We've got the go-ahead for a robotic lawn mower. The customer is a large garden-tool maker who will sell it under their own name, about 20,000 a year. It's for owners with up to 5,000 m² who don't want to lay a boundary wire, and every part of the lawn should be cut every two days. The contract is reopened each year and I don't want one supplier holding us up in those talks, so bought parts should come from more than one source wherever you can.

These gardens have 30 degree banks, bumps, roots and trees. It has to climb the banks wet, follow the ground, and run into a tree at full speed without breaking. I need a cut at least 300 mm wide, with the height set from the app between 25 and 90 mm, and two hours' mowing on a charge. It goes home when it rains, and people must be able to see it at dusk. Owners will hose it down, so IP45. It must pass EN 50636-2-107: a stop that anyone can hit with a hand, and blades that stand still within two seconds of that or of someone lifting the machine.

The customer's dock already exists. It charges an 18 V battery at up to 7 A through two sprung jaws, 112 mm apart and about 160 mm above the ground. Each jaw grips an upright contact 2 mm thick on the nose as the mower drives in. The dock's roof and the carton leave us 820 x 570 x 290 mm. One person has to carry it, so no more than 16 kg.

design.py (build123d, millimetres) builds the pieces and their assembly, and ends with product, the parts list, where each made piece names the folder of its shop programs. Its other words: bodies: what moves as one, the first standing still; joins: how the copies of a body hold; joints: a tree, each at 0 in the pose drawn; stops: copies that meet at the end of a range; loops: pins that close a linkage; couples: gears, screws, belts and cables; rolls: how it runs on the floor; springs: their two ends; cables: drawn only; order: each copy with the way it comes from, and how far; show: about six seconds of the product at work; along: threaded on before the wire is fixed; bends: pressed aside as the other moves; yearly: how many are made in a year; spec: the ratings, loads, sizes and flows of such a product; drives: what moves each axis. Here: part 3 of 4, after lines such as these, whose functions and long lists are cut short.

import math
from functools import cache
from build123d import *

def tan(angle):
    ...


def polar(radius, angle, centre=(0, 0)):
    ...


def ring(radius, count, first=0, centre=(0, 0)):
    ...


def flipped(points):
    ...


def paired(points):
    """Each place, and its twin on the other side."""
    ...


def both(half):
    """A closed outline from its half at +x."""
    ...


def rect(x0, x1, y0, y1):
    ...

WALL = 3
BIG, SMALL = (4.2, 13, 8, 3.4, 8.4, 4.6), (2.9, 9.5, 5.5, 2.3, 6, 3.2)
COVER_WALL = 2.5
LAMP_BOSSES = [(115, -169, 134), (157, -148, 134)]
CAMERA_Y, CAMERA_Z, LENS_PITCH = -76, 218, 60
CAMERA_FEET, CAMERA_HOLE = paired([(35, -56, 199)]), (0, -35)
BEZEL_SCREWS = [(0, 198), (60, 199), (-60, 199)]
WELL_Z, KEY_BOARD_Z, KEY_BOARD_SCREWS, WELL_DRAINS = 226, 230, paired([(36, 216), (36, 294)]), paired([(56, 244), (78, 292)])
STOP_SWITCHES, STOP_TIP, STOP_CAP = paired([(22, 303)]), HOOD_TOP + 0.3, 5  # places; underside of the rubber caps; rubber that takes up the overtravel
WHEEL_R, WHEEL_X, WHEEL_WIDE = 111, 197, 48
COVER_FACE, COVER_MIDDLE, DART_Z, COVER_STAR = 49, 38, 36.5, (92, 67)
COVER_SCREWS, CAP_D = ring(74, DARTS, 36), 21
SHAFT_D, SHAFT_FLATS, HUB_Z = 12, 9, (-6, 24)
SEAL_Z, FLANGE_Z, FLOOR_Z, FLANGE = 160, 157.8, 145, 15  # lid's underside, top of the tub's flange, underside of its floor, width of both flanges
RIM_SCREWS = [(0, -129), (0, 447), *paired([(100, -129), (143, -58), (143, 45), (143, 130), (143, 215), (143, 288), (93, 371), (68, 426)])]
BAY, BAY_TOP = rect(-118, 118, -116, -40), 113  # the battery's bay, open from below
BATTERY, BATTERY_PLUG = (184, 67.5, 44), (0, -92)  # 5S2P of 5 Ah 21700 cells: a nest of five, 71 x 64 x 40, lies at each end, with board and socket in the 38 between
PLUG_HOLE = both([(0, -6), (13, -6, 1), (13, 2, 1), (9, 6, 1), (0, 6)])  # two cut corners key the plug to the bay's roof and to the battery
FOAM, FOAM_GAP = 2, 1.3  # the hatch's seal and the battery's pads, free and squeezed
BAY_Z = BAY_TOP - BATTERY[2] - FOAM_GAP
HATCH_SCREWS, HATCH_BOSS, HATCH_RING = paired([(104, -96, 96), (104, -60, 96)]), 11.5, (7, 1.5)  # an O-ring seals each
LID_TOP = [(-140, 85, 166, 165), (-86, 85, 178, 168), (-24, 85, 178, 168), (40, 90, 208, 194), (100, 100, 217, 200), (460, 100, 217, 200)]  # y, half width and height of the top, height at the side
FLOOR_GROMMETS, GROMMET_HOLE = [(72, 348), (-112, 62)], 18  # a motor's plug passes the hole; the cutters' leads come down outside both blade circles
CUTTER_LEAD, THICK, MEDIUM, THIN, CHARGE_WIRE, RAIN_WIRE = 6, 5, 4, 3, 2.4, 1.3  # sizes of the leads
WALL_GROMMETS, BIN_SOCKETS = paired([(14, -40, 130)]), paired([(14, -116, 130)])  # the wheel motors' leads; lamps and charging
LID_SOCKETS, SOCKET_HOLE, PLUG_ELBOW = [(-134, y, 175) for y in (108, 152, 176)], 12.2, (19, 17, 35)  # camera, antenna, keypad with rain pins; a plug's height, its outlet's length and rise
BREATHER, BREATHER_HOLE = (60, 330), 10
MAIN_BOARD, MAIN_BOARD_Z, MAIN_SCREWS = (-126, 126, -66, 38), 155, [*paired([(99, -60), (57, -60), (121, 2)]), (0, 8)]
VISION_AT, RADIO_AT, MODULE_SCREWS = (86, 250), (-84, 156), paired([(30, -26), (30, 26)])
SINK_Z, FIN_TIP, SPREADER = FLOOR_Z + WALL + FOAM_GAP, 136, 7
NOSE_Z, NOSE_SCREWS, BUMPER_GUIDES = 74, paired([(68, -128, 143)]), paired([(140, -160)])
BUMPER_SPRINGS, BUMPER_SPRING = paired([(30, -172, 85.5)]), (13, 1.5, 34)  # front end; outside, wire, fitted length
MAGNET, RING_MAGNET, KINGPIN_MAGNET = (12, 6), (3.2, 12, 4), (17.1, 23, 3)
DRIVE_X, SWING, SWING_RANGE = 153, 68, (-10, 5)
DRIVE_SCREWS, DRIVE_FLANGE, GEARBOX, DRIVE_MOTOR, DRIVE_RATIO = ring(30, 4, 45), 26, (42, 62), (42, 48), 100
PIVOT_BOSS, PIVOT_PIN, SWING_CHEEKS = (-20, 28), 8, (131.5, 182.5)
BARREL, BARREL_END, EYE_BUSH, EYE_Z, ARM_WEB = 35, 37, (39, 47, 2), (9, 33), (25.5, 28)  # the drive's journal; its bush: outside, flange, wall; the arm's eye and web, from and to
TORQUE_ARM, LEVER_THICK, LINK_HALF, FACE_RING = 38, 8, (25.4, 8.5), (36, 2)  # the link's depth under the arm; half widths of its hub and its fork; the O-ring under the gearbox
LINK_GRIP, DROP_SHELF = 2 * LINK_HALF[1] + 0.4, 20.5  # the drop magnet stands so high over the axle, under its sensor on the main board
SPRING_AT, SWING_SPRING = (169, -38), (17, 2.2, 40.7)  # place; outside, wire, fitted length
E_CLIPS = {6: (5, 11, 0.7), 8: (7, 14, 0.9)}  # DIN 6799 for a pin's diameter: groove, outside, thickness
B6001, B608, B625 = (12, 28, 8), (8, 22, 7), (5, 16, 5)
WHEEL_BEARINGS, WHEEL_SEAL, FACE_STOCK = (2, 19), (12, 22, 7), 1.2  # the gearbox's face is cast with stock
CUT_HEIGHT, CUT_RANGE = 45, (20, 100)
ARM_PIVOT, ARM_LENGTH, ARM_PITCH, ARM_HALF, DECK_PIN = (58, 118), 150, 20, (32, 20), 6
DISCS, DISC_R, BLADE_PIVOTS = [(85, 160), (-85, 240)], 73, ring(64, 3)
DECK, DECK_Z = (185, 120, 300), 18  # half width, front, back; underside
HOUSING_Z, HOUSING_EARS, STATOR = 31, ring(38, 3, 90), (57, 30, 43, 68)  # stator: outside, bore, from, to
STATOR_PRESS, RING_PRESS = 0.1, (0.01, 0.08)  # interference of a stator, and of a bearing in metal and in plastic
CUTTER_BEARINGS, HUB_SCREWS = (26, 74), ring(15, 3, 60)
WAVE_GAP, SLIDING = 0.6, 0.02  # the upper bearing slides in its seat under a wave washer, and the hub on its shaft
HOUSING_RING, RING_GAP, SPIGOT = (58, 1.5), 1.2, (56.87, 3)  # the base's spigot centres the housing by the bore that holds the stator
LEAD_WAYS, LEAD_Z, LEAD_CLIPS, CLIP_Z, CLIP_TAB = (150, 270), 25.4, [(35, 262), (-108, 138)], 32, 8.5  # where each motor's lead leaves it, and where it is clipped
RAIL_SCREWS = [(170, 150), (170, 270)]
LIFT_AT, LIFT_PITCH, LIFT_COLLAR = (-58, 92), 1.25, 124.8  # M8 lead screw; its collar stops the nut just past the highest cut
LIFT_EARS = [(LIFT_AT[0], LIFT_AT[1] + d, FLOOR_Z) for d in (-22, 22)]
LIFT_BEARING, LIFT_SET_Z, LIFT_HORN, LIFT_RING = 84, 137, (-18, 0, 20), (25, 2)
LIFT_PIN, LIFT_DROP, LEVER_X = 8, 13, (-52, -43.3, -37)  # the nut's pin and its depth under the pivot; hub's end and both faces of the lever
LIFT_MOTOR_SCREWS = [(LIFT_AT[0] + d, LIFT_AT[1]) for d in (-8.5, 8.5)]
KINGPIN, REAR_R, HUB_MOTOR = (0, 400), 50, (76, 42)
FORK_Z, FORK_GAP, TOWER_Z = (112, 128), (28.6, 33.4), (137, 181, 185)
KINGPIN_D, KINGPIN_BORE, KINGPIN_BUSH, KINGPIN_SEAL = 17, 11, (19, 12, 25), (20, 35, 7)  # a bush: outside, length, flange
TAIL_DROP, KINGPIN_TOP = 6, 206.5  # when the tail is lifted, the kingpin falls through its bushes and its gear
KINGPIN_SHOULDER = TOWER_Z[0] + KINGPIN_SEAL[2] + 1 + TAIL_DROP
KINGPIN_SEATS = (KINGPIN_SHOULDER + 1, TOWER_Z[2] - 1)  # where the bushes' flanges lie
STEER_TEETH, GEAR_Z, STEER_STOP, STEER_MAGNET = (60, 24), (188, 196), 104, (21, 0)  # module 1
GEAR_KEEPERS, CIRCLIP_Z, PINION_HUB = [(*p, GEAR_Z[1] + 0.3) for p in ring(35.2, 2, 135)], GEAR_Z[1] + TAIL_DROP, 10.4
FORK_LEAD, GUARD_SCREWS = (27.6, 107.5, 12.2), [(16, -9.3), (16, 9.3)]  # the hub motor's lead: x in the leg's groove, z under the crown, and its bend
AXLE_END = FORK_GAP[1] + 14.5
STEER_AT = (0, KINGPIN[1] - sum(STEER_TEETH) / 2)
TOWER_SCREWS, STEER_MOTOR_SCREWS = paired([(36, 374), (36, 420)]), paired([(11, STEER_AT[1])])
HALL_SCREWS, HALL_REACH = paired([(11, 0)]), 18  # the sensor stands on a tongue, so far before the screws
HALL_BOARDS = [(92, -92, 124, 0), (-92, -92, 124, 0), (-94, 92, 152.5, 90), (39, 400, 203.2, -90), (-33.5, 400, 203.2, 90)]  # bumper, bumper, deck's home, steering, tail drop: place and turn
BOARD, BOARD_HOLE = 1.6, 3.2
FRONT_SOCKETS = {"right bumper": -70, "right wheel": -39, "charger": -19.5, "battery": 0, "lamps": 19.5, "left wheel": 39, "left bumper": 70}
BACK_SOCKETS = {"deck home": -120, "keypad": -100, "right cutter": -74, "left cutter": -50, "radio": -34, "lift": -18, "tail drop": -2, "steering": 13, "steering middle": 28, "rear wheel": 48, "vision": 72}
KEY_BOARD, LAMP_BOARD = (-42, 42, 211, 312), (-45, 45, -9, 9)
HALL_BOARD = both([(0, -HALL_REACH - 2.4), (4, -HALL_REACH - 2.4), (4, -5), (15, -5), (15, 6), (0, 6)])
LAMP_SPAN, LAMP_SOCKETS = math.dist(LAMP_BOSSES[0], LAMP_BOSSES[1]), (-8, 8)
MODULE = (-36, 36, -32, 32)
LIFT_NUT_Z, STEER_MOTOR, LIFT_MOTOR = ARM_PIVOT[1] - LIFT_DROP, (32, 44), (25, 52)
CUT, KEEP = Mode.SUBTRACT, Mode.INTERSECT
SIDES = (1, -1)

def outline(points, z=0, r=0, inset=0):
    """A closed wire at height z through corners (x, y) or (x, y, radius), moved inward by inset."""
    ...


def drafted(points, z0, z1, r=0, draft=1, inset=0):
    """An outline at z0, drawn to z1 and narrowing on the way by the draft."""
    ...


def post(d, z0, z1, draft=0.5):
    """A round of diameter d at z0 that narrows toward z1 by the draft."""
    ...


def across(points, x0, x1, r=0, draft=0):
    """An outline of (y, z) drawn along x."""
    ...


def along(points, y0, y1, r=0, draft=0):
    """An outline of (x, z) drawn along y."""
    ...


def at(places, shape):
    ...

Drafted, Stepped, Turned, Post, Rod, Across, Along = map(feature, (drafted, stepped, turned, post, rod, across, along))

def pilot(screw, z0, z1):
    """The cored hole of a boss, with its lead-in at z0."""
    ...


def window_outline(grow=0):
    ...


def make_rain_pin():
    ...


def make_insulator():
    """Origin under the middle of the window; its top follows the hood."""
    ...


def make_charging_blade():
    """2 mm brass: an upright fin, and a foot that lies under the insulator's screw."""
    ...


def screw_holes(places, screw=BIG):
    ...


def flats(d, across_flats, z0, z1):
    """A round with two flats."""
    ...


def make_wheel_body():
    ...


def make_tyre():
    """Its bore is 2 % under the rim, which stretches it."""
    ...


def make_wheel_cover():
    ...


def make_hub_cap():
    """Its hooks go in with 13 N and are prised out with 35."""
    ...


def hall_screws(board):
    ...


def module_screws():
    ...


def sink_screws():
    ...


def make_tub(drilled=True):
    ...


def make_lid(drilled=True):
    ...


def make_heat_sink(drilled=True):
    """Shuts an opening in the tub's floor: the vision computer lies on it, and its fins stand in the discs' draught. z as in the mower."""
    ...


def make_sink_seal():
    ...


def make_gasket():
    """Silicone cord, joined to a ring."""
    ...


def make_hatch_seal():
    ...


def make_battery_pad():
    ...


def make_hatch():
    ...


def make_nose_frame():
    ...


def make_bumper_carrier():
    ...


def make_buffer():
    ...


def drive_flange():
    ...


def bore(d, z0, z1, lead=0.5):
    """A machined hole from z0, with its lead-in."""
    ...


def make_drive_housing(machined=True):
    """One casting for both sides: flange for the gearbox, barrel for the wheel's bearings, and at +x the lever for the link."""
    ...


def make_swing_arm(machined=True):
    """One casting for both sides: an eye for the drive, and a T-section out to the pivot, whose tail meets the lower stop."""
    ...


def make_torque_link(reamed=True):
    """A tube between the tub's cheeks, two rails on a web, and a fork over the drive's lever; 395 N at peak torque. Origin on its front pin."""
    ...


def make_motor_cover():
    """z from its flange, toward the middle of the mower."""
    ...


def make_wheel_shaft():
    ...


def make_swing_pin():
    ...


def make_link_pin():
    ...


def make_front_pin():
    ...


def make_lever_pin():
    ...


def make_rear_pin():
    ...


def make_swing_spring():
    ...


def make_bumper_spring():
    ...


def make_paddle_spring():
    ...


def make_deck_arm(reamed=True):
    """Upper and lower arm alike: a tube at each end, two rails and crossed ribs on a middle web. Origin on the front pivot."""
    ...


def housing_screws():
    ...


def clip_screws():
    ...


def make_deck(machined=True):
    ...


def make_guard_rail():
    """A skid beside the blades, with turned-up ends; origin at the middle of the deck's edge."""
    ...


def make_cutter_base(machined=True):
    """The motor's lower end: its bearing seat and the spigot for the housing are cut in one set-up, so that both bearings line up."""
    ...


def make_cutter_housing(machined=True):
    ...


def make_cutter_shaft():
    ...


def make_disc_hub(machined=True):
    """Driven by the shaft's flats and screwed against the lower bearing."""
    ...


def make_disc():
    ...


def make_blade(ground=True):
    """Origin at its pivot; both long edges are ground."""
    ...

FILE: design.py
def make_blade_screw():
    """M4 with a shoulder that the blade swings on, and a relief under that; origin in the plane of the blade."""
    with BuildPart() as screw:
        Turned([(0, 2.6), (4.6, 2.6, 0.8), (4.6, 0.1), (2.85, 0.1), (2.85, -1.2), (1.575, -1.2), (1.575, -2.2), (2, -2.2), (2, -7.6), (1.6, -8), (0, -8)])
        Drafted(ring(2.5 / math.sqrt(3), 6), 1, 3, draft=0, mode=CUT)
    return screw.part


def bracket_plan():
    x, y = LIFT_AT
    return rect(x - 29, x + 14.2, y - 14, y + 14)


def bracket_slot():
    x, y = LIFT_AT
    return drafted(rect(x + 8, x + 16, y - 6.15, y + 6.15), 90.5, LIFT_EARS[0][2] + 1, draft=-0.5)


def make_lift_bracket(bored=True):
    """Its rim bears on the tub's floor, with a screw on each side of the lead screw, which stands on a bearing in its bottom; a slot guides the nut's finger."""
    (x, y), top = LIFT_AT, LIFT_EARS[0][2]
    plan, ring_r = bracket_plan(), (B625[1] - RING_PRESS[1]) / 2
    with BuildPart() as bracket:
        Drafted(plan, top, 87, 4)
        Drafted(rect(x - 8, x + 8, y - 27.5, y + 27.5), top, top - WALL, 4, 2)
        for s in SIDES:
            for dx in (-6.4, 6.4):  # two gussets under each ear
                add(drafted(rect(x + dx - 1, x + dx + 1, y + s * 12, y + s * 26), top - 1, top - 12) & across([(y, top), (y + s * 25, top), (y + s * 24.8, top - WALL), (y + s * 12, top - 11), (y, top - 11)], x - 9, x + 9))
        with Locations(LIFT_AT):
            Post(21, 88, LIFT_BEARING - 2.5, 1)
        Drafted(plan, top + 1, 89.5, 4, 1, 2.5, mode=CUT)
        with Locations(LIFT_AT):
            Turned([(0, 90), (9, 90), (ring_r - 0.3, 88.6), (ring_r - 0.4, LIFT_BEARING), (5.5, LIFT_BEARING), (5.5, 80), (0, 80)], mode=CUT)
            if bored:
                Post(2 * ring_r, LIFT_BEARING, 90, 0, mode=CUT)
        add(bracket_slot(), mode=CUT)
        add(screw_holes(LIFT_EARS), mode=CUT)
    return bracket.part


def make_lead_screw():
    """z as in the mower."""
    top = FLOOR_Z - 3.2
    with BuildPart() as screw:
        Turned([(0, LIFT_BEARING), (2.1, LIFT_BEARING), (2.5, LIFT_BEARING + 0.4), (2.5, 89), (3.2, 89), (3.2, 90), (4, 90.8), (4, LIFT_COLLAR - 2), (3.1, LIFT_COLLAR - 2), (3.1, LIFT_COLLAR), (6, LIFT_COLLAR), (6, top - 0.5), (5.5, top), (0, top)])
        Turned([(0, top + 1), (2.05, top + 1), (2.05, top - 9), (0, top - 10.2)], mode=CUT)
        Rod(3, (0, 0, LIFT_SET_Z), (8, 0, LIFT_SET_Z), mode=CUT)
    return screw.part


def make_lift_nut(tapped=True):
    """Origin on the screw, at the height of the pin that works the lever; a horn carries the magnet."""
    with BuildPart() as nut:
        for way in SIDES:
            Post(15, 0, way * 7, 1)
            Drafted(rect(4, LEVER_X[1] - LIFT_AT[0] - 0.4, -6, 6), 0, way * 5, 1.5, 0.5)
            Drafted(rect(LIFT_HORN[0] + 2, -5, -1.5, 1.5), 0, way * 5)
        Rod(LIFT_PIN, (10, 0, 0), (LEVER_X[2] - LIFT_AT[0], 0, 0))
        for way in SIDES:  # finger and pin are cored to a cross
            for x0, x1, y1 in ((7.6, 12.4, 4.2), (14.4, 19.6, 5)):
                add([drafted(rect(x0, x1, s * 1.3, s * y1), way * 1.3, way * 8, draft=-1) for s in SIDES], mode=CUT)
        with Locations(LIFT_HORN[:2]):
            Turned([(0, -5), (3.5, -5), (3.6, 0), (3.3, LIFT_HORN[2]), (0, LIFT_HORN[2])])
            add(pilot(SMALL, LIFT_HORN[2], -3), mode=CUT)
        Post(8 if tapped else 6.6, -8, 8, 0, mode=CUT)
    return nut.part


def make_lift_lever():
    """Turns on the lower arm's pin. The nut's pin runs in its slot, and the arm only lies on its toe, so that the deck can float."""
    hub, back, face = LEVER_X
    reach = LIFT_AT[1] - ARM_PIVOT[0]
    with BuildPart() as lever:
        Across([(-7.5, 7.5, 7), (-7.5, -6, 7), (26, -21.5, 9), (53, -21.5, 4), (53, -4.5, 3), (26, -2.5, 20), (6, 7.5, 7)], face, back, draft=1)
        add(Plane.YZ * post(14, back + 1, hub, 1))
        Across(rect(44, 52, -20, -6.78), face - 1, -20, 1.5, 0.5)
        Across(rect(46.5, 49.5, -17.5, -9.5), back - 1, -23, 1, 1, mode=CUT)
        add(Plane.YZ * post(DECK_PIN + 0.15, face + 1, hub - 1, -0.5), mode=CUT)
        with BuildSketch(Plane.YZ.offset(back - 1)):
            with Locations((reach, -LIFT_DROP)):
                SlotCenterToCenter(7, LIFT_PIN + 0.25)
        extrude(amount=9, mode=CUT)
    return lever.part


# ---------------------------------------------------------------- rear wheel and steering; origin on the lawn under the kingpin
def make_fork(machined=True):
    (crown, top), (inner, outer) = FORK_Z, FORK_GAP
    tip = REAR_R - 12
    with BuildPart() as fork:
        Drafted(rect(-outer - 1.8, outer + 1.8, -14, 14), crown, crown + 5, 3, 1.5)
        Post(26, crown + 1, top, 1.5)
        for s in SIDES:
            Drafted(rect(s * (inner - 1.7), s * (outer + 1.8), -14, 14), crown, tip, 3, 1)
            Drafted(rect(s * 10, s * 30, -1.5, 1.5), crown + 4, crown + 10, 1, 3)
        Across([(-4.4, tip - 1), (-4.05, REAR_R + 5, 2), (4.05, REAR_R + 5, 2), (4.4, tip - 1)], -50, 50, mode=CUT)
        Post(15.2, crown - 1, top + 1, 1.5, mode=CUT)
        Drafted(rect(inner - 5, FORK_LEAD[0] + 2.9, -3.4, 3.4), tip - 1, crown, draft=0.5, mode=CUT)  # a groove for the motor's lead
        with Locations(*GUARD_SCREWS):
            Post(6.5, crown + 4, crown + 8, 1.5)
        if machined:
            add([bore(16, crown, top + 1), *at(GUARD_SCREWS, post(2.4, crown - 1, crown + 9, 0))], mode=CUT)
            for x0, x1 in ((-inner, inner), (outer, 50), (-50, -outer)):
                Drafted(rect(x0, x1, -20, 20), tip - 1, REAR_R + 11, draft=0, mode=CUT)
    return fork.part


def guard_body(depth=0):
    """The fork's guard from outside: it bends round the tyre's shoulder as the lead does."""
    (x, z, bend), crown, off = FORK_LEAD, FORK_Z[0], MEDIUM / 2 + 1.8 - depth
    path = [(-7 + depth, crown + depth), (-6.5 + depth, z - off), (x - off - 0.3, z - off, bend - off), (x - off + 0.3, REAR_R + 12 - depth), (FORK_GAP[0] + depth - 2.25, REAR_R + 12 - depth), (FORK_GAP[0] + depth - 1.75, crown + depth)]
    return along(path, -9, 9) & drafted(rect(-20, 40, -5 + depth, 5 - depth), crown + 2, REAR_R, draft=0.5)


def make_fork_guard():
    """A channel that shuts the motor's lead in against the fork, away from the tyre and what it throws up."""
    crown, x = FORK_Z[0], GUARD_SCREWS[0][0]
    with BuildPart() as guard:
        add(guard_body())
        Drafted(rect(x - 4, x + 4, -13, 13), crown, crown - 2, 3, 2)
        add(guard_body(1.5), mode=CUT)
        add(screw_holes([(*p, crown) for p in GUARD_SCREWS], SMALL), mode=CUT)
    return guard.part


def make_kingpin():
    """Its lower end is knurled, and pressed into the fork; the tail's weight rests on its shoulder."""
    (crown, top), r, low, hole = FORK_Z, KINGPIN_D / 2 - 0.02, KINGPIN_SHOULDER, KINGPIN_BORE / 2
    with BuildPart() as pin:
        Turned([(hole + 0.45, crown), (7.5, crown), (8.02, crown + 1), (8.02, top), (10, top), (10, low - 0.5), (9.5, low), (r, low), (r, CIRCLIP_Z), (8.1, CIRCLIP_Z), (8.1, CIRCLIP_Z + 1.1),
                (r, CIRCLIP_Z + 1.1), (r, KINGPIN_TOP - 0.5), (r - 0.5, KINGPIN_TOP), (hole, KINGPIN_TOP), (hole, crown + 0.45)])
        for s in SIDES:
            Drafted(rect(-9, 9, s * 7.5, s * 10), GEAR_Z[0] - 1, KINGPIN_TOP + 1, draft=0, mode=CUT)
    return pin.part


def from_kingpin(places):
    return [(p[0], p[1] - KINGPIN[1]) for p in places]


def tower_posts():
    """For the two Hall boards, and for the washers that keep the gear down."""
    return [(x, y - KINGPIN[1], z) for board in HALL_BOARDS[3:] for x, y, z in hall_screws(board)] + GEAR_KEEPERS


def make_steering_tower(machined=True):
    """A plate on a tube; a second tube for the kingpin's bushes stands inside that, on a floor and four ribs."""
    (foot, plate, top), (low, upper), r = TOWER_Z, KINGPIN_SEATS, KINGPIN_BUSH[0] / 2
    plan = both([(0, -58), (17, -58, 8), (43, -31, 7), (48, -19, 4), (48, 13, 4), (41, 29.5, 7), (0, 29.5)])
    with BuildPart() as tower:
        Drafted(plan, plate, top, draft=2)
        Turned([(0, plate + 1), (22.4, plate + 1), (21.6, foot, 0.5), (0, foot)])
        for place in ring(26, 2, 90 + STEER_STOP)[:1] + ring(26, 2, 90 - STEER_STOP)[:1]:
            with Locations(place):
                Post(5, top - 1, GEAR_Z[0] - 0.4, 2)
        add([Pos(x, y) * post(6, z, top - 1, -1.5) for x, y, z in tower_posts()])
        Turned([(0, foot - 1), (17.2, foot - 1), (16.7, low - 0.4), (r - 0.3, low - 0.4), (r - 0.7, (low + upper) / 2), (r - 0.3, upper), (r + 3, upper), (r + 3.8, low + WALL),
                (18.3, low + WALL), (19.1, top + 1), (0, top + 1)], mode=CUT)
        with PolarLocations(0, 4, 45):
            Drafted(rect(r + 1, 21, -1.7, 1.7), low + 1, upper - 2, draft=1.2)
        add(at(from_kingpin(TOWER_SCREWS), post(4.5, plate - 0.5, top + 1, -2)), mode=CUT)
        add([*at(from_kingpin(STEER_MOTOR_SCREWS), post(3.3, plate - 0.5, top + 1, -2)), *at(from_kingpin([STEER_AT]), post(12.1, plate - 0.5, top + 1, -2))], mode=CUT)
        if machined:
            add([bore(KINGPIN_SEAL[1], foot, low), bore(2 * r, low, upper), bore(2 * r, upper, low), *at(tower_posts(), post(2.4, 1, -9.5, 0))], mode=CUT)
    return tower.part


def teeth(count, z):
    """The outline of involute teeth of module 1, with one tooth on +x."""
    pitch, angle = count / 2, math.radians(20)
    base, root, tip = pitch * math.cos(angle), pitch - 1.25, pitch + 1
    rolled = lambda r: math.tan(a := math.acos(min(base / r, 1))) - a
    half = lambda r: math.degrees((math.pi / 2 - 0.15) / count + rolled(pitch) - rolled(r))
    point = lambda r, a: Vector(*polar(r, a), z)
    edges = []
    for k in range(count):
        a, b = 360 / count * k, 360 / count * (k + 1)
        edges += [Edge.make_three_point_arc(*(point(r, a - half(r)) for r in (root, pitch, tip))), Edge.make_line(point(tip, a - half(tip)), point(tip, a + half(tip))),
                  Edge.make_three_point_arc(*(point(r, a + half(r)) for r in (tip, pitch, root))), Edge.make_line(point(root, a + half(root)), point(root, b - half(root)))]
    return Face(Wire(edges))


def make_steering_gear():
    low, high = GEAR_Z
    with BuildPart() as gear:
        extrude(teeth(STEER_TEETH[0], low), high - low, (0, 0, 1))
        Turned([(11.6, high + 1), (11.8, low + 3), (26, low + 3), (26.2, high + 1)], mode=CUT)
        Post(22, low + 1, TOWER_Z[2], 1)
        with PolarLocations(0, 6, 30):
            Drafted(rect(11, 27, -1, 1), low + 2, high - 1)
        with Locations((0, 26)):  # meets the tower's stops
            Post(5, low + 1, TOWER_Z[2] + 0.4, 2)
        with Locations(STEER_MAGNET):
            Post(6.6, high, low + 2, -1)
            add(pilot(SMALL, high, low + 1), mode=CUT)
        add([flats(KINGPIN_D + 0.2, 15.2, low - 1, high + 1), post(KINGPIN_D + 0.2, TOWER_Z[2] - 1, low - 1, 0)], mode=CUT)
    return gear.part


def d_shaft(d, z0, z1):
    return post(d, z0, z1, 0) & drafted(rect(-d, d / 2 - 0.5, -d, d), z0, z1, draft=0)


def pinion_bore(z0, z1):
    return d_shaft(6.04, z0, z1)


def make_steering_pinion():
    """Sintered steel, because the motor's flat bears on it with up to 120 MPa."""
    low, high = GEAR_Z
    with BuildPart() as pinion:
        extrude(teeth(STEER_TEETH[1], low), high - low, (0, 0, 1))
        Post(PINION_HUB, low + 1, TOWER_Z[2], 0)
        add(pinion_bore(TOWER_Z[2] - 1, high + 1), mode=CUT)
    return pinion.part


def make_rear_tyre():
    """z along its axle, from its middle."""
    d, wide = HUB_MOTOR
    with BuildPart() as tyre:
        Turned([(d / 2, -wide / 2), (REAR_R - 5, -wide / 2, 2), (REAR_R - 4.5, 0), (REAR_R - 5, wide / 2, 2), (d / 2, wide / 2)])
        for s in SIDES:
            with PolarLocations(0, 12, 7.5 * s + 7.5):
                add(Solid.make_loft([outline(rect(REAR_R - 8, tip, -half, half), s * z, 1.2) for z, tip, half in ((0, REAR_R - 0.05, 3.6), (wide / 2 - 2.5, REAR_R - 0.8, 2.8))], ruled=True))
    return tyre.part


# ---------------------------------------------------------------- circuit boards
def bare_board(extent, holes):
    with BuildPart() as board:
        Drafted(rect(*extent), 0, BOARD, 2, 0)
        with Locations(*holes):
            Post(BOARD_HOLE, 0, BOARD, 0, mode=CUT)
    return board.part


def make_main_board():
    front, back = MAIN_BOARD[2:]
    pegs = [(FRONT_SOCKETS["charger"], front + 7.1), *((FRONT_SOCKETS["battery"] + s * 5.7, front + 9.1) for s in SIDES)]  # of the Mini-Fit and Mega-Fit sockets
    pegs += [(x + s * 2.35, y) for sockets, y in ((FRONT_SOCKETS, front + 5.1), (BACK_SOCKETS, back - 5.1)) for name, x in sockets.items() if name.endswith(("wheel", "cutter")) for s in SIDES]  # Micro-Fit
    with BuildPart() as board:
        add(bare_board(MAIN_BOARD, MAIN_SCREWS))
        with Locations(*pegs):
            Post(3, 0, BOARD, 0, mode=CUT)
    return board.part


def make_keypad_board():
    return bare_board(KEY_BOARD, KEY_BOARD_SCREWS)


def make_hall_board():
    with BuildPart() as board:
        Drafted(HALL_BOARD, 0, BOARD, 2, 0)
        with Locations(*HALL_SCREWS):
            Post(BOARD_HOLE, 0, BOARD, 0, mode=CUT)
    return board.part


def make_lamp_board():
    return bare_board(LAMP_BOARD, paired([(LAMP_SPAN / 2, 0)]))


# ---------------------------------------------------------------- bought units
def make_drive_gearbox():
    """Ring housing of the front gearmotor, with its square flange and pilot."""
    d, length = GEARBOX
    with BuildPart() as gearbox:
        Drafted(drive_flange(), -4, 0, draft=0)
        Turned([(2.55, -length), (d / 2, -length), (d / 2, -4), (B6001[1] / 2 - 0.02, -4), (B6001[1] / 2 - 0.02, 1.8), (11, 1.8), (11, 0), (2.55, 0)])
        Turned([(0, 4 - length), (18, 4 - length), (18, -8), (10.03, -8), (10.03, 1), (0, 1)], mode=CUT)
        with Locations(*DRIVE_SCREWS):
            Post(4.5, -5, 1, 0, mode=CUT)
    return gearbox.part


def make_drive_carrier():
    """Its three planet stages and their output, whose socket takes the wheel's shaft."""
    with BuildPart() as carrier:
        Turned([(0, 5 - GEARBOX[1]), (17.5, 5 - GEARBOX[1]), (17.5, -8.1), (10, -8.1), (10, 0), (0, 0)])
        add(flats(SHAFT_D + 0.05, SHAFT_FLATS + 0.05, -12.5, 1), mode=CUT)
    return carrier.part


def make_drive_stator():
    (d, length), face = DRIVE_MOTOR, -GEARBOX[1]
    with BuildPart() as stator:
        Turned([(0, face - length), (d / 2, face - length, 1.5), (d / 2, face), (2.53, face), (2.53, face - 4), (11.4, face - 4), (11.4, face - length + 7), (2.53, face - length + 7), (2.53, face - length + 2), (0, face - length + 2)])
    return stator.part


def make_drive_rotor():
    length, face = DRIVE_MOTOR[1], -GEARBOX[1]
    with BuildPart() as rotor:
        Post(5, face - length + 2.5, face + 4.5, 0)
        Post(22, face - length + 7.1, face - 4.1, 0)
    return rotor.part


def make_cutter_stator():
    """Nine wound poles; z as in the deck."""
    d, hole, low, high = STATOR
    with BuildPart() as stator:
        Turned(rect(hole / 2, d / 2, low, high))
        with PolarLocations(0, 9):
            Drafted([(16.5, -4), (25.5, -6.5), (25.5, 6.5), (16.5, 4)], low - 5, high + 2.5, 2, 0)
        with PolarLocations(0, 9, 20):
            Drafted(rect(14, 24, -0.8, 0.8), low - 1, high + 1, draft=0, mode=CUT)
    return stator.part


def make_cutter_rotor():
    _, hole, low, high = STATOR
    with BuildPart() as rotor:
        Turned(rect(5, hole / 2 - 0.5, low, high))
    return rotor.part


def make_hub_motor_axle():
    """Axle, stator and planet gears; z along the axle, M10 x 1 with two flats at each end."""
    (d, wide), inner = HUB_MOTOR, FORK_GAP[0]
    with BuildPart() as axle:
        add(flats(10, 8, -AXLE_END, AXLE_END))
        Post(15, -inner, inner, 0)
        Post(d - 10, 5.1 - wide / 2, wide / 2 - 5.1, 0)
    return axle.part


def make_hub_motor_shell():
    d, wide = HUB_MOTOR
    with BuildPart() as shell:
        Turned([(7.53, -wide / 2 - 1), (14, -wide / 2 - 1), (15, -wide / 2), (d / 2, -wide / 2), (d / 2, wide / 2), (15, wide / 2), (14, wide / 2 + 1), (7.53, wide / 2 + 1)])
        Post(d - 9, 5 - wide / 2, wide / 2 - 5, 0, mode=CUT)
    return shell.part


def gearmotor_case(size, boss, shaft, holes):
    """z from its face, along the shaft; two M3 holes."""
    d, length = size
    with BuildPart() as case:
        Turned([(0, -length), (d / 2 - 1.5, -length, 1), (d / 2 - 1.5, -length / 2), (d / 2, -length / 2), (d / 2, 0), (boss / 2, 0), (boss / 2, 2.5), (shaft / 2 + 0.03, 2.5), (shaft / 2 + 0.03, -4), (shaft, -4), (shaft, -7), (0, -7)])
        with Locations(*paired([(holes, 0)])):
            Post(3, -6, 1, 0, mode=CUT)
    return case.part


def gearmotor_shaft(d, length, flat=4):
    with BuildPart() as shaft:
        Turned([(0, -6.9), (d - 0.3, -6.9), (d - 0.3, -4.1), (d / 2, -4.1), (d / 2, flat), (0, flat)])
        add(d_shaft(d, 3, length))
    return shaft.part


def make_steering_motor():
    return gearmotor_case(STEER_MOTOR, 12, 6, STEER_MOTOR_SCREWS[0][0])


def make_steering_motor_shaft():
    """With the groove for the clip that keeps the pinion on."""
    (groove, _, thick), seat = E_CLIPS[6], GEAR_Z[1] - TOWER_Z[1] + 0.1
    with BuildPart() as shaft:
        add(gearmotor_shaft(6, seat + 2.4))
        Turned(rect(groove / 2, 4, seat, seat + thick + 0.05), mode=CUT)
    return shaft.part


def make_lift_motor():
    return gearmotor_case(LIFT_MOTOR, 7, 4, LIFT_MOTOR_SCREWS[1][0] - LIFT_AT[0])


def make_lift_motor_shaft():
    return gearmotor_shaft(4, 14.5, 6.5)


def make_battery():
    length, wide, high = BATTERY
    with BuildPart() as battery:
        Stepped(rect(-length / 2, length / 2, -wide / 2, wide / 2), [(0, 1), (1, 0), (high - 1, 0), (high, 1)], 4)
        with Locations((BATTERY_PLUG[0], BATTERY_PLUG[1] - (BAY[0][1] + BAY[2][1]) / 2, high)):  # its socket
            Drafted(PLUG_HOLE, 1, -2.5, draft=0, inset=-3, mode=CUT)
            Stepped(PLUG_HOLE, [(-2, -1.6), (-3.6, -0.7), (-13, -0.7)], mode=CUT)
    return battery.part


def make_battery_plug():
    """Snaps into the bay's roof, whose underside is z = 0; the battery mates with it as it is pushed up."""
    with BuildPart() as plug:
        Stepped(PLUG_HOLE, [(-12, 0), (-11.5, -0.5), (-2, -0.5)])
        Drafted(PLUG_HOLE, -2, 0, draft=0, inset=-2.5)
        Drafted(PLUG_HOLE, 0, WALL, draft=0)
        Stepped(PLUG_HOLE, [(WALL, -0.4), (WALL + 2.5, 0.6)])
        Drafted(PLUG_HOLE, 0, WALL + 3, draft=0, inset=1.2, mode=CUT)
    return plug.part


def make_panel_socket():
    """M12 x 1, with a sealing ring under its flange, which lies on the wall's outside at z = 0."""
    with BuildPart() as body:
        Turned([(0, -WALL - 8), (5.4, -WALL - 8), (6, -WALL - 7.4), (6, 11), (0, 11)])
        Drafted(socket(15)[0], 0, 3, draft=0)
    return body.part


def make_socket_nut():
    with BuildPart() as nut:
        Drafted(socket(18)[0], 0, 6, draft=0)
        Turned([(6, 0.5), (6.5, 0), (9, 0), (10.5, 0.9), (10.5, 5.1), (9, 6), (6.5, 6), (6, 5.5)], mode=KEEP)
    return nut.part


def make_cable_plug():
    """Angled, with a coupling nut; it lies as its socket does, and its lead leaves toward +x."""
    high, outlet, _ = PLUG_ELBOW
    with BuildPart() as body:
        Turned([(6, 4), (7.2, 4, 0.5), (7.2, 13, 0.5), (6, 13), (6, high + 6, 2), (0, high + 6), (0, 11), (6, 11)])
        Rod(9, (0, 0, high), (outlet, 0, high))
    return body.part


def make_camera():
    """Sealed stereo camera with its lamp; it lies as the bezel does."""
    feet = CAMERA_FEET[0][2] - CAMERA_Z
    with BuildPart() as camera:
        Drafted(both([(0, -22.5), (54, -24, 3), (64, -19, 2), (62, -12), (55, 10, 5), (49, 15.2, 4), (30, 16.8), (0, 16.8)]), -2.5, -8, draft=0)
        Drafted(both([(58, feet, 2), (50, 13, 3)]), -7, -33, draft=0)
        Drafted(rect(-8, 8, feet + 2, -3), -32, -47, 2, 0)
        Drafted(window_outline(-2), -2, -6, draft=0, mode=CUT)
        with Locations(*paired([(LENS_PITCH / 2, 0)])):
            Turned([(0, -7), (10.3, -7), (10.3, -2.8), (8.8, -2.8), (8.2, -4.5), (6.5, -4.5), (6.2, -3.4), (4, -3.4), (3.2, -4.6), (0, -4)])
        Turned([(4.6, -6.5), (6.3, -6.5), (6.3, -3.4), (5.6, -3.4)])
        Drafted(rect(-1.8, 1.8, -1.8, 1.8), -6.5, -5, draft=0)
        for x, z in BEZEL_SCREWS:
            Rod(3, (x, z - CAMERA_Z, -2), (x, z - CAMERA_Z, -7.5), mode=CUT)
        for x, y, _ in CAMERA_FEET:
            Rod(3, (x, feet - 1, CAMERA_Y - y), (x, feet + 7, CAMERA_Y - y), mode=CUT)
    return camera.part


def make_window():
    with BuildPart() as window:
        Drafted(window_outline(-0.75), -2.5, -1.4, draft=0)
    return window.part


def make_antenna():
    with BuildPart() as antenna:
        Post(56, 0, 1.6, 0)
        Drafted(rect(-17.5, 17.5, -17.5, 17.5), 1, 6, 3, 0)
    return antenna.part


def module(high):
    """A module on its carrier board, with a can over it or a heat spreader under it."""
    with BuildPart() as unit:
        add(bare_board(MODULE, MODULE_SCREWS))
        Drafted(rect(-25, 25, -30, 30), 1, high, 1, 0)
    return unit.part


def make_vision_computer():
    return module(-SPREADER)


def make_radio_module():
    return module(9)


# ---------------------------------------------------------------- standard parts
def revolved(profile):
    with BuildPart() as part:
        Turned(profile)
    return part.part


def screw(d, length, head, high, tip, recess):
    with BuildPart() as part:
        Turned([(0, -length), (tip[0] / 2, -length), (d / 2, tip[1] - length), (d / 2, 0), (head / 2, 0), (head / 2, high[0]), (high[2] / 2, high[1]), (0, high[1])])
        for shape in recess:
            Drafted(shape, high[1] + 0.1, high[1] / 2, draft=0, mode=CUT)
    return part.part


def cross(size):
    return [rect(-size / 2, size / 2, -size / 9, size / 9), rect(-size / 9, size / 9, -size / 2, size / 2)]


def socket(key):
    return [ring(key / math.sqrt(3), 6)]


def make_tapping_screw(size):
    d, length, head = size[:3]
    return screw(d, length, head, (0.253 * head, 0.437 * head, 0.65 * head), (0.2 * d, 0.8 * d), cross(head / 2))


def make_pan_screw(length):
    return screw(3, length, 5.6, (1.08, 2.4, 3.2), (2.3, 0.36), cross(3))


def make_cap_screw(length):
    return screw(4, length, 7, (3.6, 4, 6.3), (3.1, 0.48), socket(3))


def make_button_screw(d, length):
    head, key = {4: (7.6, 2.5), 6: (10.5, 4)}[d]
    return screw(d, length, head, (0.15 * d, 0.55 * d, 0.8 * d), (0.8 * d, 0.1 * d), socket(key))


def make_set_screw():
    return revolved([(0, -4), (1.15, -4), (1.5, -3.64), (1.5, 0), (0.8, 0), (0.8, -1.5), (0, -1.5)])


def make_washer(hole, d, thick):
    return revolved(rect(hole / 2, d / 2, 0, thick))


def make_axle_nut():
    with BuildPart() as nut:
        Drafted(socket(16)[0], 0, 8.4, draft=0)
        Turned([(0, 8), (7.5, 8), (7.5, 10.3), (6.4, 11.4), (0, 11.4)])
        Post(10, -1, 12, 0, mode=CUT)
    return nut.part


def make_clip(groove, d, thick, mouth):
    with BuildPart() as clip:
        Turned(rect(groove / 2, d / 2, 0, thick))
        Drafted(rect(-mouth / 2, mouth / 2, 0, d), -1, 2, draft=0, mode=CUT)
    return clip.part


def make_insert():
    return revolved(rect(2, 2.5, -6, 0))


def make_stop_cap():
    """Takes up what the paddle travels beyond the switch's stroke."""
    return revolved([(0, 0), (2.5, 0, 0.6), (2.5, STOP_CAP + 3), (1.35, STOP_CAP + 3), (1.35, STOP_CAP), (0, STOP_CAP)])


def make_magnet(d, high):
    return revolved([(0, 0), (d / 2 - 0.15, 0), (d / 2, 0.2), (d / 2, high - 0.2), (d / 2 - 0.15, high), (0, high)])


def make_inner_ring(size):
    d, outside, wide = size
    with BuildPart() as inner:
        Turned(rect(d / 2, (d + 0.32 * (outside - d)) / 2, 0, wide))
        with Locations((0, 0, wide / 2)):
            Torus((d + outside) / 4, 0.14 * (outside - d))
    return inner.part


def make_outer_ring(size):
    d, outside, wide = size
    with BuildPart() as outer:
        Turned(rect((d + 0.32 * (outside - d)) / 2 + 0.3, outside / 2, 0, wide))
        with Locations((0, 0, wide / 2)):
            Torus((d + outside) / 4, 0.14 * (outside - d) + 0.03, mode=CUT)
    return outer.part

def make_lip_seal(size):
    d, outside, wide = size
    return revolved([(outside / 2, 0), (outside / 2, wide), (d / 2 + 1, wide), (d / 2 - 0.1, 2), (d / 2 + 1.4, 2), (d / 2 + 2.2, wide - 1.4), (outside / 2 - 1.4, wide - 1.4), (outside / 2 - 1.4, 0)])


def make_o_ring(d, cord):
    with BuildPart() as o_ring:
        Torus((d + cord) / 2, cord / 2)
    return o_ring.part


def flanged_bush(d, outside, length, flange, wall=1):
    """z = 0 under its flange."""
    r = d / 2 + 0.02
    return revolved([(r, -wall), (flange / 2, -wall), (flange / 2, 0), (outside / 2, 0), (outside / 2, length - wall), (r, length - wall)])


def make_bush():
    return flanged_bush(PIVOT_PIN, 10, 10, 15)


def make_kingpin_bush():
    return flanged_bush(KINGPIN_D, *KINGPIN_BUSH)


def make_eye_bush():
    d, flange, wall = EYE_BUSH
    return flanged_bush(BARREL, d, EYE_Z[1] - EYE_Z[0] + wall, flange, wall)


def make_v_ring():
    """On the lift motor's shaft; its lip runs on the underside of the tub's floor, z = 0."""
    return revolved([(2, -3.2), (4, -3.2), (3.7, -1.6), (2.9, -1.5), (4.6, -0.3), (4.4, 0), (2, -1.1)])


def make_grommet(lead, wall=WALL):
    """Its groove runs from z = 0 down through the wall, and it is slit on one side to go round the lead. Drawn as fitted: free, it is a tenth tight on hole and lead."""
    r = GROMMET_HOLE / 2
    return revolved([(lead / 2, 1.5), (r + 1.5, 1.5, 1), (r + 1.5, 0), (r, 0), (r, -wall), (r + 1.2, -wall), (r - 0.5, -wall - 1.8), (lead / 2, -wall - 1.8)])


def make_kingpin_bung():
    r = KINGPIN_BORE / 2
    return revolved([(MEDIUM / 2, 0), (r - 0.2, 0), (r + 0.3, 1), (r + 0.3, 8), (r - 0.3, 10), (MEDIUM / 2, 10)])


def make_notch_grommet():
    """Slides into the notch of a cutter's base, at +x of its axis; the housing's O-ring lies on it."""
    low, high = DECK_Z + 2.6, HOUSING_Z - RING_GAP
    with BuildPart() as grommet:
        Turned(rect(24.8, 33.2, low + 0.4, high))
        Drafted(rect(0, 40, -7.2, 7.2), low, high, draft=0, mode=KEEP)
        Turned(rect(26.2, 31.6, low, high), mode=CUT)
        Drafted(rect(25.2, 31.6, -5.6, 5.6), low, high, draft=0)
        Rod(CUTTER_LEAD, (20, 0, LEAD_Z), (40, 0, LEAD_Z), mode=CUT)
    return grommet.part


def make_cable_clip():
    """Its lead runs along y."""
    r = CUTTER_LEAD / 2 + 1
    with BuildPart() as clip:
        Rod(2 * r, (0, -4, r), (0, 4, r))
        Drafted(rect(0.5, CLIP_TAB + 4, -4, 4), 0, 2, draft=0)
        Rod(CUTTER_LEAD, (0, -5, r), (0, 5, r), mode=CUT)
        with Locations((CLIP_TAB, 0)):
            Post(SMALL[5], -1, 3, 0, mode=CUT)
    return clip.part


def make_breather():
    r = BREATHER_HOLE / 2
    return revolved([(0, 3.5), (r + 2.5, 3.5, 1), (r + 2.5, 0), (r, 0), (r, -WALL), (r + 0.4, -WALL), (r - 0.6, -WALL - 2.5), (r - 1.2, -WALL - 2.5), (r - 1.2, 1), (0, 1)])


# ---------------------------------------------------------------- places
def upward(places, wall=0):
    """Screws that go in from below, through a wall under each place."""
    return [Location((x, y, z - wall), (180, 0, 0)) for x, y, z in places]


def downward(places, z=None):
    return [Location((p[0], p[1], p[2] if z is None else z)) for p in places]


def facing(origin, z_dir, x_dir=(0, 1, 0)):
    return Plane(origin, x_dir, z_dir).location


TURNED = Rot(180, 0, 0)
DRIVES = [facing((s * DRIVE_X, 0, WHEEL_R), (s, 0, 0), (0, -1, 0)) for s in SIDES]
COVERS = [facing((s * (DRIVE_X - 4), 0, WHEEL_R), (-s, 0, 0), (0, -s, 0)) for s in SIDES]
HOUSINGS = [facing((s * DRIVE_X, 0, WHEEL_R), (s, 0, 0), (0, 0, -1)) for s in SIDES]
LINK_X, LINK_Z = DRIVE_X + LEVER_THICK / 2, WHEEL_R - TORQUE_ARM
WHEELS = [Location((s * WHEEL_X, 0, WHEEL_R), (0, s * 90, 0)) * Rot(0, 0, turn) for s, turn in zip(SIDES, (174, 4))]
AXLES = [wheel * Pos(0, 0, DRIVE_X - WHEEL_X) for wheel in WHEELS]
CUTTERS = [Location((*centre, CUT_HEIGHT)) for centre in DISCS]
BLADES = [cutter * Rot(0, 0, 120 * k) * Pos(*BLADE_PIVOTS[0]) for cutter in CUTTERS for k in range(3)]
ARM_PINS = [[(ARM_PIVOT[0] + end * ARM_LENGTH, ARM_PIVOT[1] + k * ARM_PITCH) for k in (0, 1)] for end in (0, 1)]
STEERING, REAR_AXLE = Pos(*KINGPIN), facing((*KINGPIN, REAR_R), (1, 0, 0), (0, 0, 1))
PINION_TURN = Rot(0, 0, 180 / STEER_TEETH[1])
EYE = Location((0, CAMERA_Y, CAMERA_Z), (90, 0, 0))
LAMP_BOARDS = [facing(((a[0] + b[0]) / 2, (a[1] + b[1]) / 2, a[2] - BOARD), (0, 0, 1), (s * (b[0] - a[0]), s * (b[1] - a[1]), 0)) for s, (a, b) in zip(SIDES, (LAMP_BOSSES, flipped(LAMP_BOSSES)))]
HALLS = [Location((x, y, z), (0, 0, turn)) for x, y, z, turn in HALL_BOARDS]
COVER_END = GEARBOX[1] + DRIVE_MOTOR[1] + 2 + COVER_WALL
WALL_GATES = [facing((x, y - (FLANGE_Z - z) * tan(1), z), (0, 1, 0), (1, 0, 0)) for x, y, z in WALL_GROMMETS]
SOCKETS = [facing((x + (z - SEAL_Z) * tan(1), y, z), (-1, 0, tan(1)), (tan(1) * tan(PLUG_ELBOW[2]), 1, tan(PLUG_ELBOW[2]))) for x, y, z in LID_SOCKETS]
SOCKETS += [facing((x, y + (FLANGE_Z - z) * tan(1), z), (0, -1, -tan(1)), (x, 0, 0)) for x, y, z in BIN_SOCKETS]
MAGNET_SEATS = [Location((*LIFT_AT, LIFT_NUT_Z)) * Pos(*LIFT_HORN), STEERING * Pos(*STEER_MAGNET, GEAR_Z[1])]
FOAM_Z = BAY_Z - (FOAM - FOAM_GAP) / 2

if __name__ == "__main__":
    big, small = make_tapping_screw(BIG), make_tapping_screw(SMALL)
    magnet, ring_magnet, buffer = make_magnet(*MAGNET), make_washer(*RING_MAGNET), make_buffer()
    wide_washer, guide_washer, wave_washer, stop_cap, battery_pad = make_washer(4.3, 12, 1), make_washer(4.3, 15, 1), make_washer(15.8, 21.7, WAVE_GAP + 0.2), make_stop_cap(), make_battery_pad()
    wall_grommet, floor_grommet, notch_grommet, cable_clip = make_grommet(THICK), make_grommet(CUTTER_LEAD), make_notch_grommet(), make_cable_clip()
    panel_socket, socket_nut, cable_plug, housing_screw = make_panel_socket(), make_socket_nut(), make_cable_plug(), make_tapping_screw((BIG[0], 16, BIG[2]))
    drive_housing, torque_link, link_pin, eye_bush, eye_clip = make_drive_housing(), make_torque_link(), make_link_pin(), make_eye_bush(), make_clip(BARREL - 2, 41, 1.5, 6)
    face_ring, cutter_base, kingpin_bush = make_o_ring(*FACE_RING), make_cutter_base(), make_kingpin_bush()
    hatch_ring, housing_ring, long_screw = make_o_ring(*HATCH_RING), make_o_ring(*HOUSING_RING), make_tapping_screw((SMALL[0], 13, SMALL[2]))
    wheel_body, tyre, wheel_cover, hub_cap = make_wheel_body(), make_tyre(), make_wheel_cover(), make_hub_cap()
    deck_arm, guard_rail, blade, hall_board, lamp_board = make_deck_arm(), make_guard_rail(), make_blade(), make_hall_board(), make_lamp_board()
    insulator, charging_blade, rain_pin = make_insulator(), make_charging_blade(), make_rain_pin()
    swing_arm, motor_cover, wheel_shaft, swing_pin, swing_spring = make_swing_arm(), make_motor_cover(), make_wheel_shaft(), make_swing_pin(), make_swing_spring()
    cutter_housing, cutter_shaft, disc_hub, disc, blade_screw = make_cutter_housing(), make_cutter_shaft(), make_disc_hub(), make_disc(), make_blade_screw()
    rear_pin, bumper_spring, paddle_spring = make_rear_pin(), make_bumper_spring(), make_paddle_spring()
    drive_gearbox, drive_carrier, drive_stator, drive_rotor = make_drive_gearbox(), make_drive_carrier(), make_drive_stator(), make_drive_rotor()
    cutter_stator, cutter_rotor, bush, insert = make_cutter_stator(), make_cutter_rotor(), make_bush(), make_insert()
    inner, outer = ({size: make(size) for size in (B6001, B608, B625)} for make in (make_inner_ring, make_outer_ring))
    wheel_seal, cover_ring, cover_grommet = make_lip_seal(WHEEL_SEAL), make_o_ring(42, 2), make_grommet(THICK, wall=COVER_WALL)
    m3x6, m3x8, m4x8, m4x14, m6x12 = make_pan_screw(6), make_pan_screw(8), make_button_screw(4, 8), make_cap_screw(14), make_button_screw(6, 12)
    wheel_washer, axle_washer, axle_nut, paddle_washer = make_washer(6.4, 18, 1.6), make_washer(10.5, 20, 2), make_axle_nut(), make_washer(3.2, 12, 1)
    swing_clip, deck_clip = make_clip(*E_CLIPS[PIVOT_PIN], 5.8), make_clip(*E_CLIPS[DECK_PIN], 4.1)
    pin_head, grooves = SWING_CHEEKS[1] + 3.7, [LEVER_X[0] - 0.3, -ARM_HALF[0] - 4.7, -ARM_HALF[1] - 4.7, -ARM_HALF[1] - 4.7]
    assembly = Compound(children=[
        Location() * make_tub(),  # Tub-1
        Location() * make_lid(),  # Lid-1
        Location() * make_gasket(),  # Gasket-1
        *[p * big for p in downward(RIM_SCREWS, SEAL_Z + WALL)],  # Lid screw
        *[p * wall_grommet for p in WALL_GATES],  # Wall grommet
        *[p * floor_grommet for p in downward(FLOOR_GROMMETS, FLOOR_Z + WALL)],  # Floor grommet
        *[p * panel_socket for p in SOCKETS[:4]],  # Panel socket
        SOCKETS[4] * panel_socket,  # Charge socket-1
        *[p * Pos(0, 0, -WALL - 6) * socket_nut for p in SOCKETS],  # Socket nut
        *[p * cable_plug for p in SOCKETS[:4]],  # Cable plug
        SOCKETS[4] * cable_plug,  # Charge plug-1
        Location((*BREATHER, LID_TOP[-1][2])) * make_breather(),  # Breather-1
        Location((0, (BAY[0][1] + BAY[2][1]) / 2, BAY_TOP - BATTERY[2])) * make_battery(),  # Battery-1
        *[p * battery_pad for p in downward(paired([(80, (BAY[0][1] + BAY[2][1]) / 2)]), FOAM_Z)],  # Battery pad
        Location((*BATTERY_PLUG, BAY_TOP)) * make_battery_plug(),  # Battery plug-1
        Location() * make_hatch(),  # Hatch-1
        Location((0, 0, FOAM_Z)) * make_hatch_seal(),  # Hatch seal-1
        *[p * Pos(0, 0, -0.385 * HATCH_RING[1]) * hatch_ring for p in downward(HATCH_SCREWS)],  # Hatch ring
        *[p * big for p in upward(HATCH_SCREWS, COVER_WALL)],  # Hatch screw
        Location((0, 0, MAIN_BOARD_Z)) * make_main_board(),  # Main board-1
        Location((*VISION_AT, SINK_Z - FOAM)) * make_sink_seal(),  # Sink seal-1
        Location(VISION_AT) * make_heat_sink(),  # Heat sink-1
        *[p * small for p in downward(sink_screws(), SINK_Z + WALL)],  # Sink screw
        Location((*VISION_AT, SINK_Z + WALL + SPREADER)) * make_vision_computer(),  # Vision computer-1
        Location((*RADIO_AT, MAIN_BOARD_Z)) * make_radio_module(),  # Radio module-1
        *[p * Pos(0, 0, BOARD) * small for p in downward(MAIN_SCREWS, MAIN_BOARD_Z) + downward(module_screws())],  # Board screw
        *[p * hall_board for p in HALLS],  # Hall board
        *[p * Pos(x, y, BOARD) * small for p in HALLS for x, y in HALL_SCREWS],  # Hall screw

        *[p * swing_arm for p in DRIVES],  # Swing arm
        *[p * Pos(SWING, 0, z) * turn * bush for p in DRIVES for z, turn in zip(PIVOT_BOSS, (Rot(), TURNED))],  # Bush
        *[facing((s * pin_head, -SWING, z), (s, 0, 0)) * swing_pin for s in SIDES for z in (WHEEL_R, LINK_Z)],  # Swing pin
        *[facing((s * (SWING_CHEEKS[0] - 5), -SWING, z), (s, 0, 0), (0, s, 0)) * swing_clip for s in SIDES for z in (WHEEL_R, LINK_Z)],  # Swing clip
        *[p * Pos(0, 0, EYE_Z[0]) * eye_bush for p in DRIVES],  # Eye bush
        *[p * drive_housing for p in HOUSINGS],  # Drive housing
        *[p * Pos(0, 0, EYE_Z[1] + 0.15) * eye_clip for p in HOUSINGS],  # Eye clip
        *[p * Pos(0, 0, 0.385 * FACE_RING[1]) * face_ring for p in HOUSINGS],  # Face ring
        *[Location((s * LINK_X, -SWING, LINK_Z)) * torque_link for s in SIDES],  # Torque link
        *[facing((s * (LINK_X + LINK_GRIP / 2), 0, LINK_Z), (s, 0, 0)) * link_pin for s in SIDES],  # Link pin
        *[facing((s * (LINK_X - LINK_GRIP / 2 - 0.72), 0, LINK_Z), (s, 0, 0), (0, s, 0)) * deck_clip for s in SIDES],  # Link clip
        *[p * swing_spring for p in downward(paired([SPRING_AT]), FLANGE_Z - WALL - SWING_SPRING[2])],  # Swing spring
        *[p * drive_gearbox for p in DRIVES],  # Drive gearbox
        *[p * drive_stator for p in DRIVES],  # Drive stator
        *[p * drive_rotor for p in DRIVES],  # Drive rotor
        *[p * drive_carrier for p in AXLES],  # Drive carrier
        *[p * motor_cover for p in COVERS],  # Motor cover
        *[p * Pos(0, 0, 1.2) * cover_ring for p in COVERS],  # Cover ring
        *[p * Pos(0, 0, COVER_END) * cover_grommet for p in COVERS],  # Cover grommet
        *[p * Pos(0, DROP_SHELF, COVER_END + 0.5 + MAGNET[0] / 2) * Rot(-90, 0, 0) * magnet for p in COVERS],  # Drop magnet
        *[p * Pos(x, y, 3.5) * m4x14 for p in COVERS for x, y in DRIVE_SCREWS],  # Drive screw
        *[p * wheel_shaft for p in AXLES],  # Wheel shaft
        *[p * Pos(0, 0, z) * inner[B6001] for p in DRIVES for z in WHEEL_BEARINGS],  # Wheel bearing inner
        *[p * Pos(0, 0, z) * outer[B6001] for p in DRIVES for z in WHEEL_BEARINGS],  # Wheel bearing outer
        *[p * Pos(0, 0, WHEEL_BEARINGS[1] + B6001[2] + 1.5) * wheel_seal for p in DRIVES],  # Wheel seal
        *[p * wheel_body for p in WHEELS],  # Wheel body
        *[p * tyre for p in WHEELS],  # Tyre
        *[p * wheel_cover for p in WHEELS],  # Wheel cover
        *[p * Pos(x, y, 27.5) * TURNED * small for p in WHEELS for x, y in COVER_SCREWS],  # Wheel cover screw
        *[p * Pos(0, 0, HUB_Z[1]) * wheel_washer for p in WHEELS],  # Wheel washer
        *[p * Pos(0, 0, HUB_Z[1] + 1.6) * m6x12 for p in WHEELS],  # Wheel screw
        *[p * Pos(0, 0, COVER_MIDDLE) * hub_cap for p in WHEELS],  # Hub cap

        *[Location((0, y, z)) * deck_arm for y, z in ARM_PINS[0]],  # Deck arm
        Location((0, *ARM_PIVOT)) * make_lift_lever(),  # Lift lever-1
        facing((ARM_HALF[0] + 4.7, *ARM_PINS[0][0]), (1, 0, 0)) * make_lever_pin(),  # Lever pin-1
        facing((ARM_HALF[0] + 4.7, *ARM_PINS[0][1]), (1, 0, 0)) * make_front_pin(),  # Front pin-1
        *[facing((ARM_HALF[1] + 4.7, y, z), (1, 0, 0)) * rear_pin for y, z in ARM_PINS[1]],  # Rear pin
        *[facing((x - 0.7, y, z), (1, 0, 0), (0, 0, -1)) * deck_clip for x, (y, z) in zip(grooves, ARM_PINS[0] + ARM_PINS[1])],  # Deck clip
        Location((0, 0, CUT_HEIGHT)) * make_deck(),  # Deck-1
        *[Location((s * DECK[0], (DECK[1] + DECK[2]) / 2, CUT_HEIGHT), (0, 0, 90 - 90 * s)) * guard_rail for s in SIDES],  # Guard rail
        *[p * big for p in upward([(x, y, CUT_HEIGHT + DECK_Z) for x, y in paired(RAIL_SCREWS)], WALL)],  # Rail screw
        *[p * Rot(0, 0, way - LEAD_WAYS[1]) * cutter_base for p, way in zip(CUTTERS, LEAD_WAYS)],  # Cutter base
        *[p * cutter_housing for p in CUTTERS],  # Cutter housing
        *[p * Pos(0, 0, HOUSING_Z - RING_GAP / 2) * housing_ring for p in CUTTERS],  # Housing ring
        *[p * Rot(0, 0, way) * notch_grommet for p, way in zip(CUTTERS, LEAD_WAYS)],  # Notch grommet
        *[p * cable_clip for p in downward(LEAD_CLIPS, CUT_HEIGHT + CLIP_Z)],  # Cable clip
        *[p * small for p in downward(clip_screws(), CUT_HEIGHT + CLIP_Z + 2)],  # Clip screw
        *[p * housing_screw for p in downward(housing_screws(), CUT_HEIGHT + HOUSING_Z + WALL)],  # Housing screw
        *[p * cutter_stator for p in CUTTERS],  # Cutter stator
        *[p * cutter_rotor for p in CUTTERS],  # Cutter rotor
        *[p * cutter_shaft for p in CUTTERS],  # Cutter shaft
        *[p * Pos(0, 0, z) * inner[B608] for p in CUTTERS for z in CUTTER_BEARINGS],  # Cutter bearing inner
        *[p * Pos(0, 0, z) * outer[B608] for p in CUTTERS for z in CUTTER_BEARINGS],  # Cutter bearing outer
        *[p * Pos(0, 0, CUTTER_BEARINGS[1] + B608[2] - 0.1) * wave_washer for p in CUTTERS],  # Wave washer
        *[p * disc_hub for p in CUTTERS],  # Disc hub
        *[p * Pos(0, 0, 8) * wide_washer for p in CUTTERS],  # Hub washer
        *[p * Pos(0, 0, 8) * TURNED * m4x8 for p in CUTTERS],  # Hub screw
        *[p * disc for p in CUTTERS],  # Disc
        *[p * Pos(x, y, 9) * TURNED * m4x8 for p in CUTTERS for x, y in HUB_SCREWS],  # Disc screw
        *[p * Pos(0, 0, 1.2) * TURNED * insert for p in BLADES],  # Insert
        *[p * blade for p in BLADES],  # Blade
        *[p * TURNED * blade_screw for p in BLADES],  # Blade screw
        Location() * make_lift_bracket(),  # Lift bracket-1
        *[p * big for p in upward(LIFT_EARS, WALL)],  # Bracket screw
        Location((*LIFT_AT, FLOOR_Z + WALL), (180, 0, 0)) * make_lift_motor(),  # Lift motor-1
        facing((*LIFT_AT, FLOOR_Z + WALL), (0, 0, -1)) * make_lift_motor_shaft(),  # Lift motor shaft-1
        *[p * m3x8 for p in upward([(*p, FLOOR_Z) for p in LIFT_MOTOR_SCREWS])],  # Lift motor screw
        Location((*LIFT_AT, 0), (0, 0, 90)) * make_lead_screw(),  # Lead screw-1
        facing((LIFT_AT[0], LIFT_AT[1] + 5.5, LIFT_SET_Z), (0, 1, 0), (1, 0, 0)) * make_set_screw(),  # Set screw-1
        Location((*LIFT_AT, LIFT_NUT_Z)) * make_lift_nut(),  # Lift nut-1
        *[p * ring_magnet for p in MAGNET_SEATS],  # Ring magnet
        *[p * Pos(0, 0, RING_MAGNET[2]) * small for p in MAGNET_SEATS],  # Magnet screw
        Location((*LIFT_AT, FLOOR_Z + WALL + 1.1)) * make_o_ring(*LIFT_RING),  # Lift ring-1
        Location((*LIFT_AT, FLOOR_Z)) * make_v_ring(),  # Lift seal-1
        Location((*LIFT_AT, LIFT_BEARING)) * inner[B625],  # Lift bearing inner-1
        Location((*LIFT_AT, LIFT_BEARING)) * outer[B625],  # Lift bearing outer-1

        STEERING * make_steering_tower(),  # Steering tower-1
        *[p * big for p in downward(TOWER_SCREWS, TOWER_Z[2])],  # Tower screw
        STEERING * Pos(0, 0, TOWER_Z[0] - 1) * make_o_ring(36, 2.5),  # Tower ring-1
        STEERING * Pos(0, 0, TOWER_Z[0] + 7) * TURNED * make_lip_seal(KINGPIN_SEAL),  # Kingpin seal-1
        *[STEERING * p * kingpin_bush for p in (Pos(0, 0, KINGPIN_SEATS[0]), Pos(0, 0, KINGPIN_SEATS[1]) * TURNED)],  # Kingpin bush
        STEERING * make_kingpin(),  # Kingpin-1
        STEERING * make_steering_gear(),  # Steering gear-1
        STEERING * Pos(0, 0, FORK_Z[0] + 8) * make_kingpin_bung(),  # Kingpin bung-1
        *[STEERING * p * paddle_washer for p in downward(GEAR_KEEPERS)],  # Gear keeper
        *[STEERING * p * Pos(0, 0, 1) * small for p in downward(GEAR_KEEPERS)],  # Keeper screw
        STEERING * Pos(0, 0, CIRCLIP_Z) * make_clip(16.2, 21, 1, 3),  # Circlip-1
        STEERING * Pos(0, 0, CIRCLIP_Z + 1) * make_washer(*KINGPIN_MAGNET),  # Kingpin magnet-1
        Location((*STEER_AT, TOWER_Z[1])) * make_steering_motor(),  # Steering motor-1
        Location((*STEER_AT, TOWER_Z[1])) * PINION_TURN * make_steering_motor_shaft(),  # Steering motor shaft-1
        *[p * m3x8 for p in downward(STEER_MOTOR_SCREWS, TOWER_Z[2])],  # Steering motor screw
        Location((*STEER_AT, 0)) * PINION_TURN * make_steering_pinion(),  # Steering pinion-1
        Location((*STEER_AT, GEAR_Z[1] + 0.12), (0, 0, -90)) * deck_clip,  # Pinion clip-1
        STEERING * make_fork(),  # Fork-1
        STEERING * make_fork_guard(),  # Fork guard-1
        *[STEERING * p * small for p in upward([(*p, FORK_Z[0]) for p in GUARD_SCREWS], 2)],  # Guard screw
        REAR_AXLE * make_hub_motor_axle(),  # Hub motor axle-1
        REAR_AXLE * make_hub_motor_shell(),  # Hub motor shell-1
        REAR_AXLE * make_rear_tyre(),  # Rear tyre-1
        *[REAR_AXLE * turn * Pos(0, 0, FORK_GAP[1]) * axle_washer for turn in (Rot(), TURNED)],  # Axle washer
        *[REAR_AXLE * turn * Pos(0, 0, FORK_GAP[1] + 2) * axle_nut for turn in (Rot(), TURNED)],  # Axle nut

        Location() * make_nose_frame(),  # Nose frame-1
        *[p * big for p in upward(NOSE_SCREWS, COVER_WALL)],  # Nose screw
        Location() * make_bumper_carrier(),  # Bumper carrier-1
        *[facing(p, (0, 1, 0), (1, 0, 0)) * bumper_spring for p in BUMPER_SPRINGS],  # Bumper spring
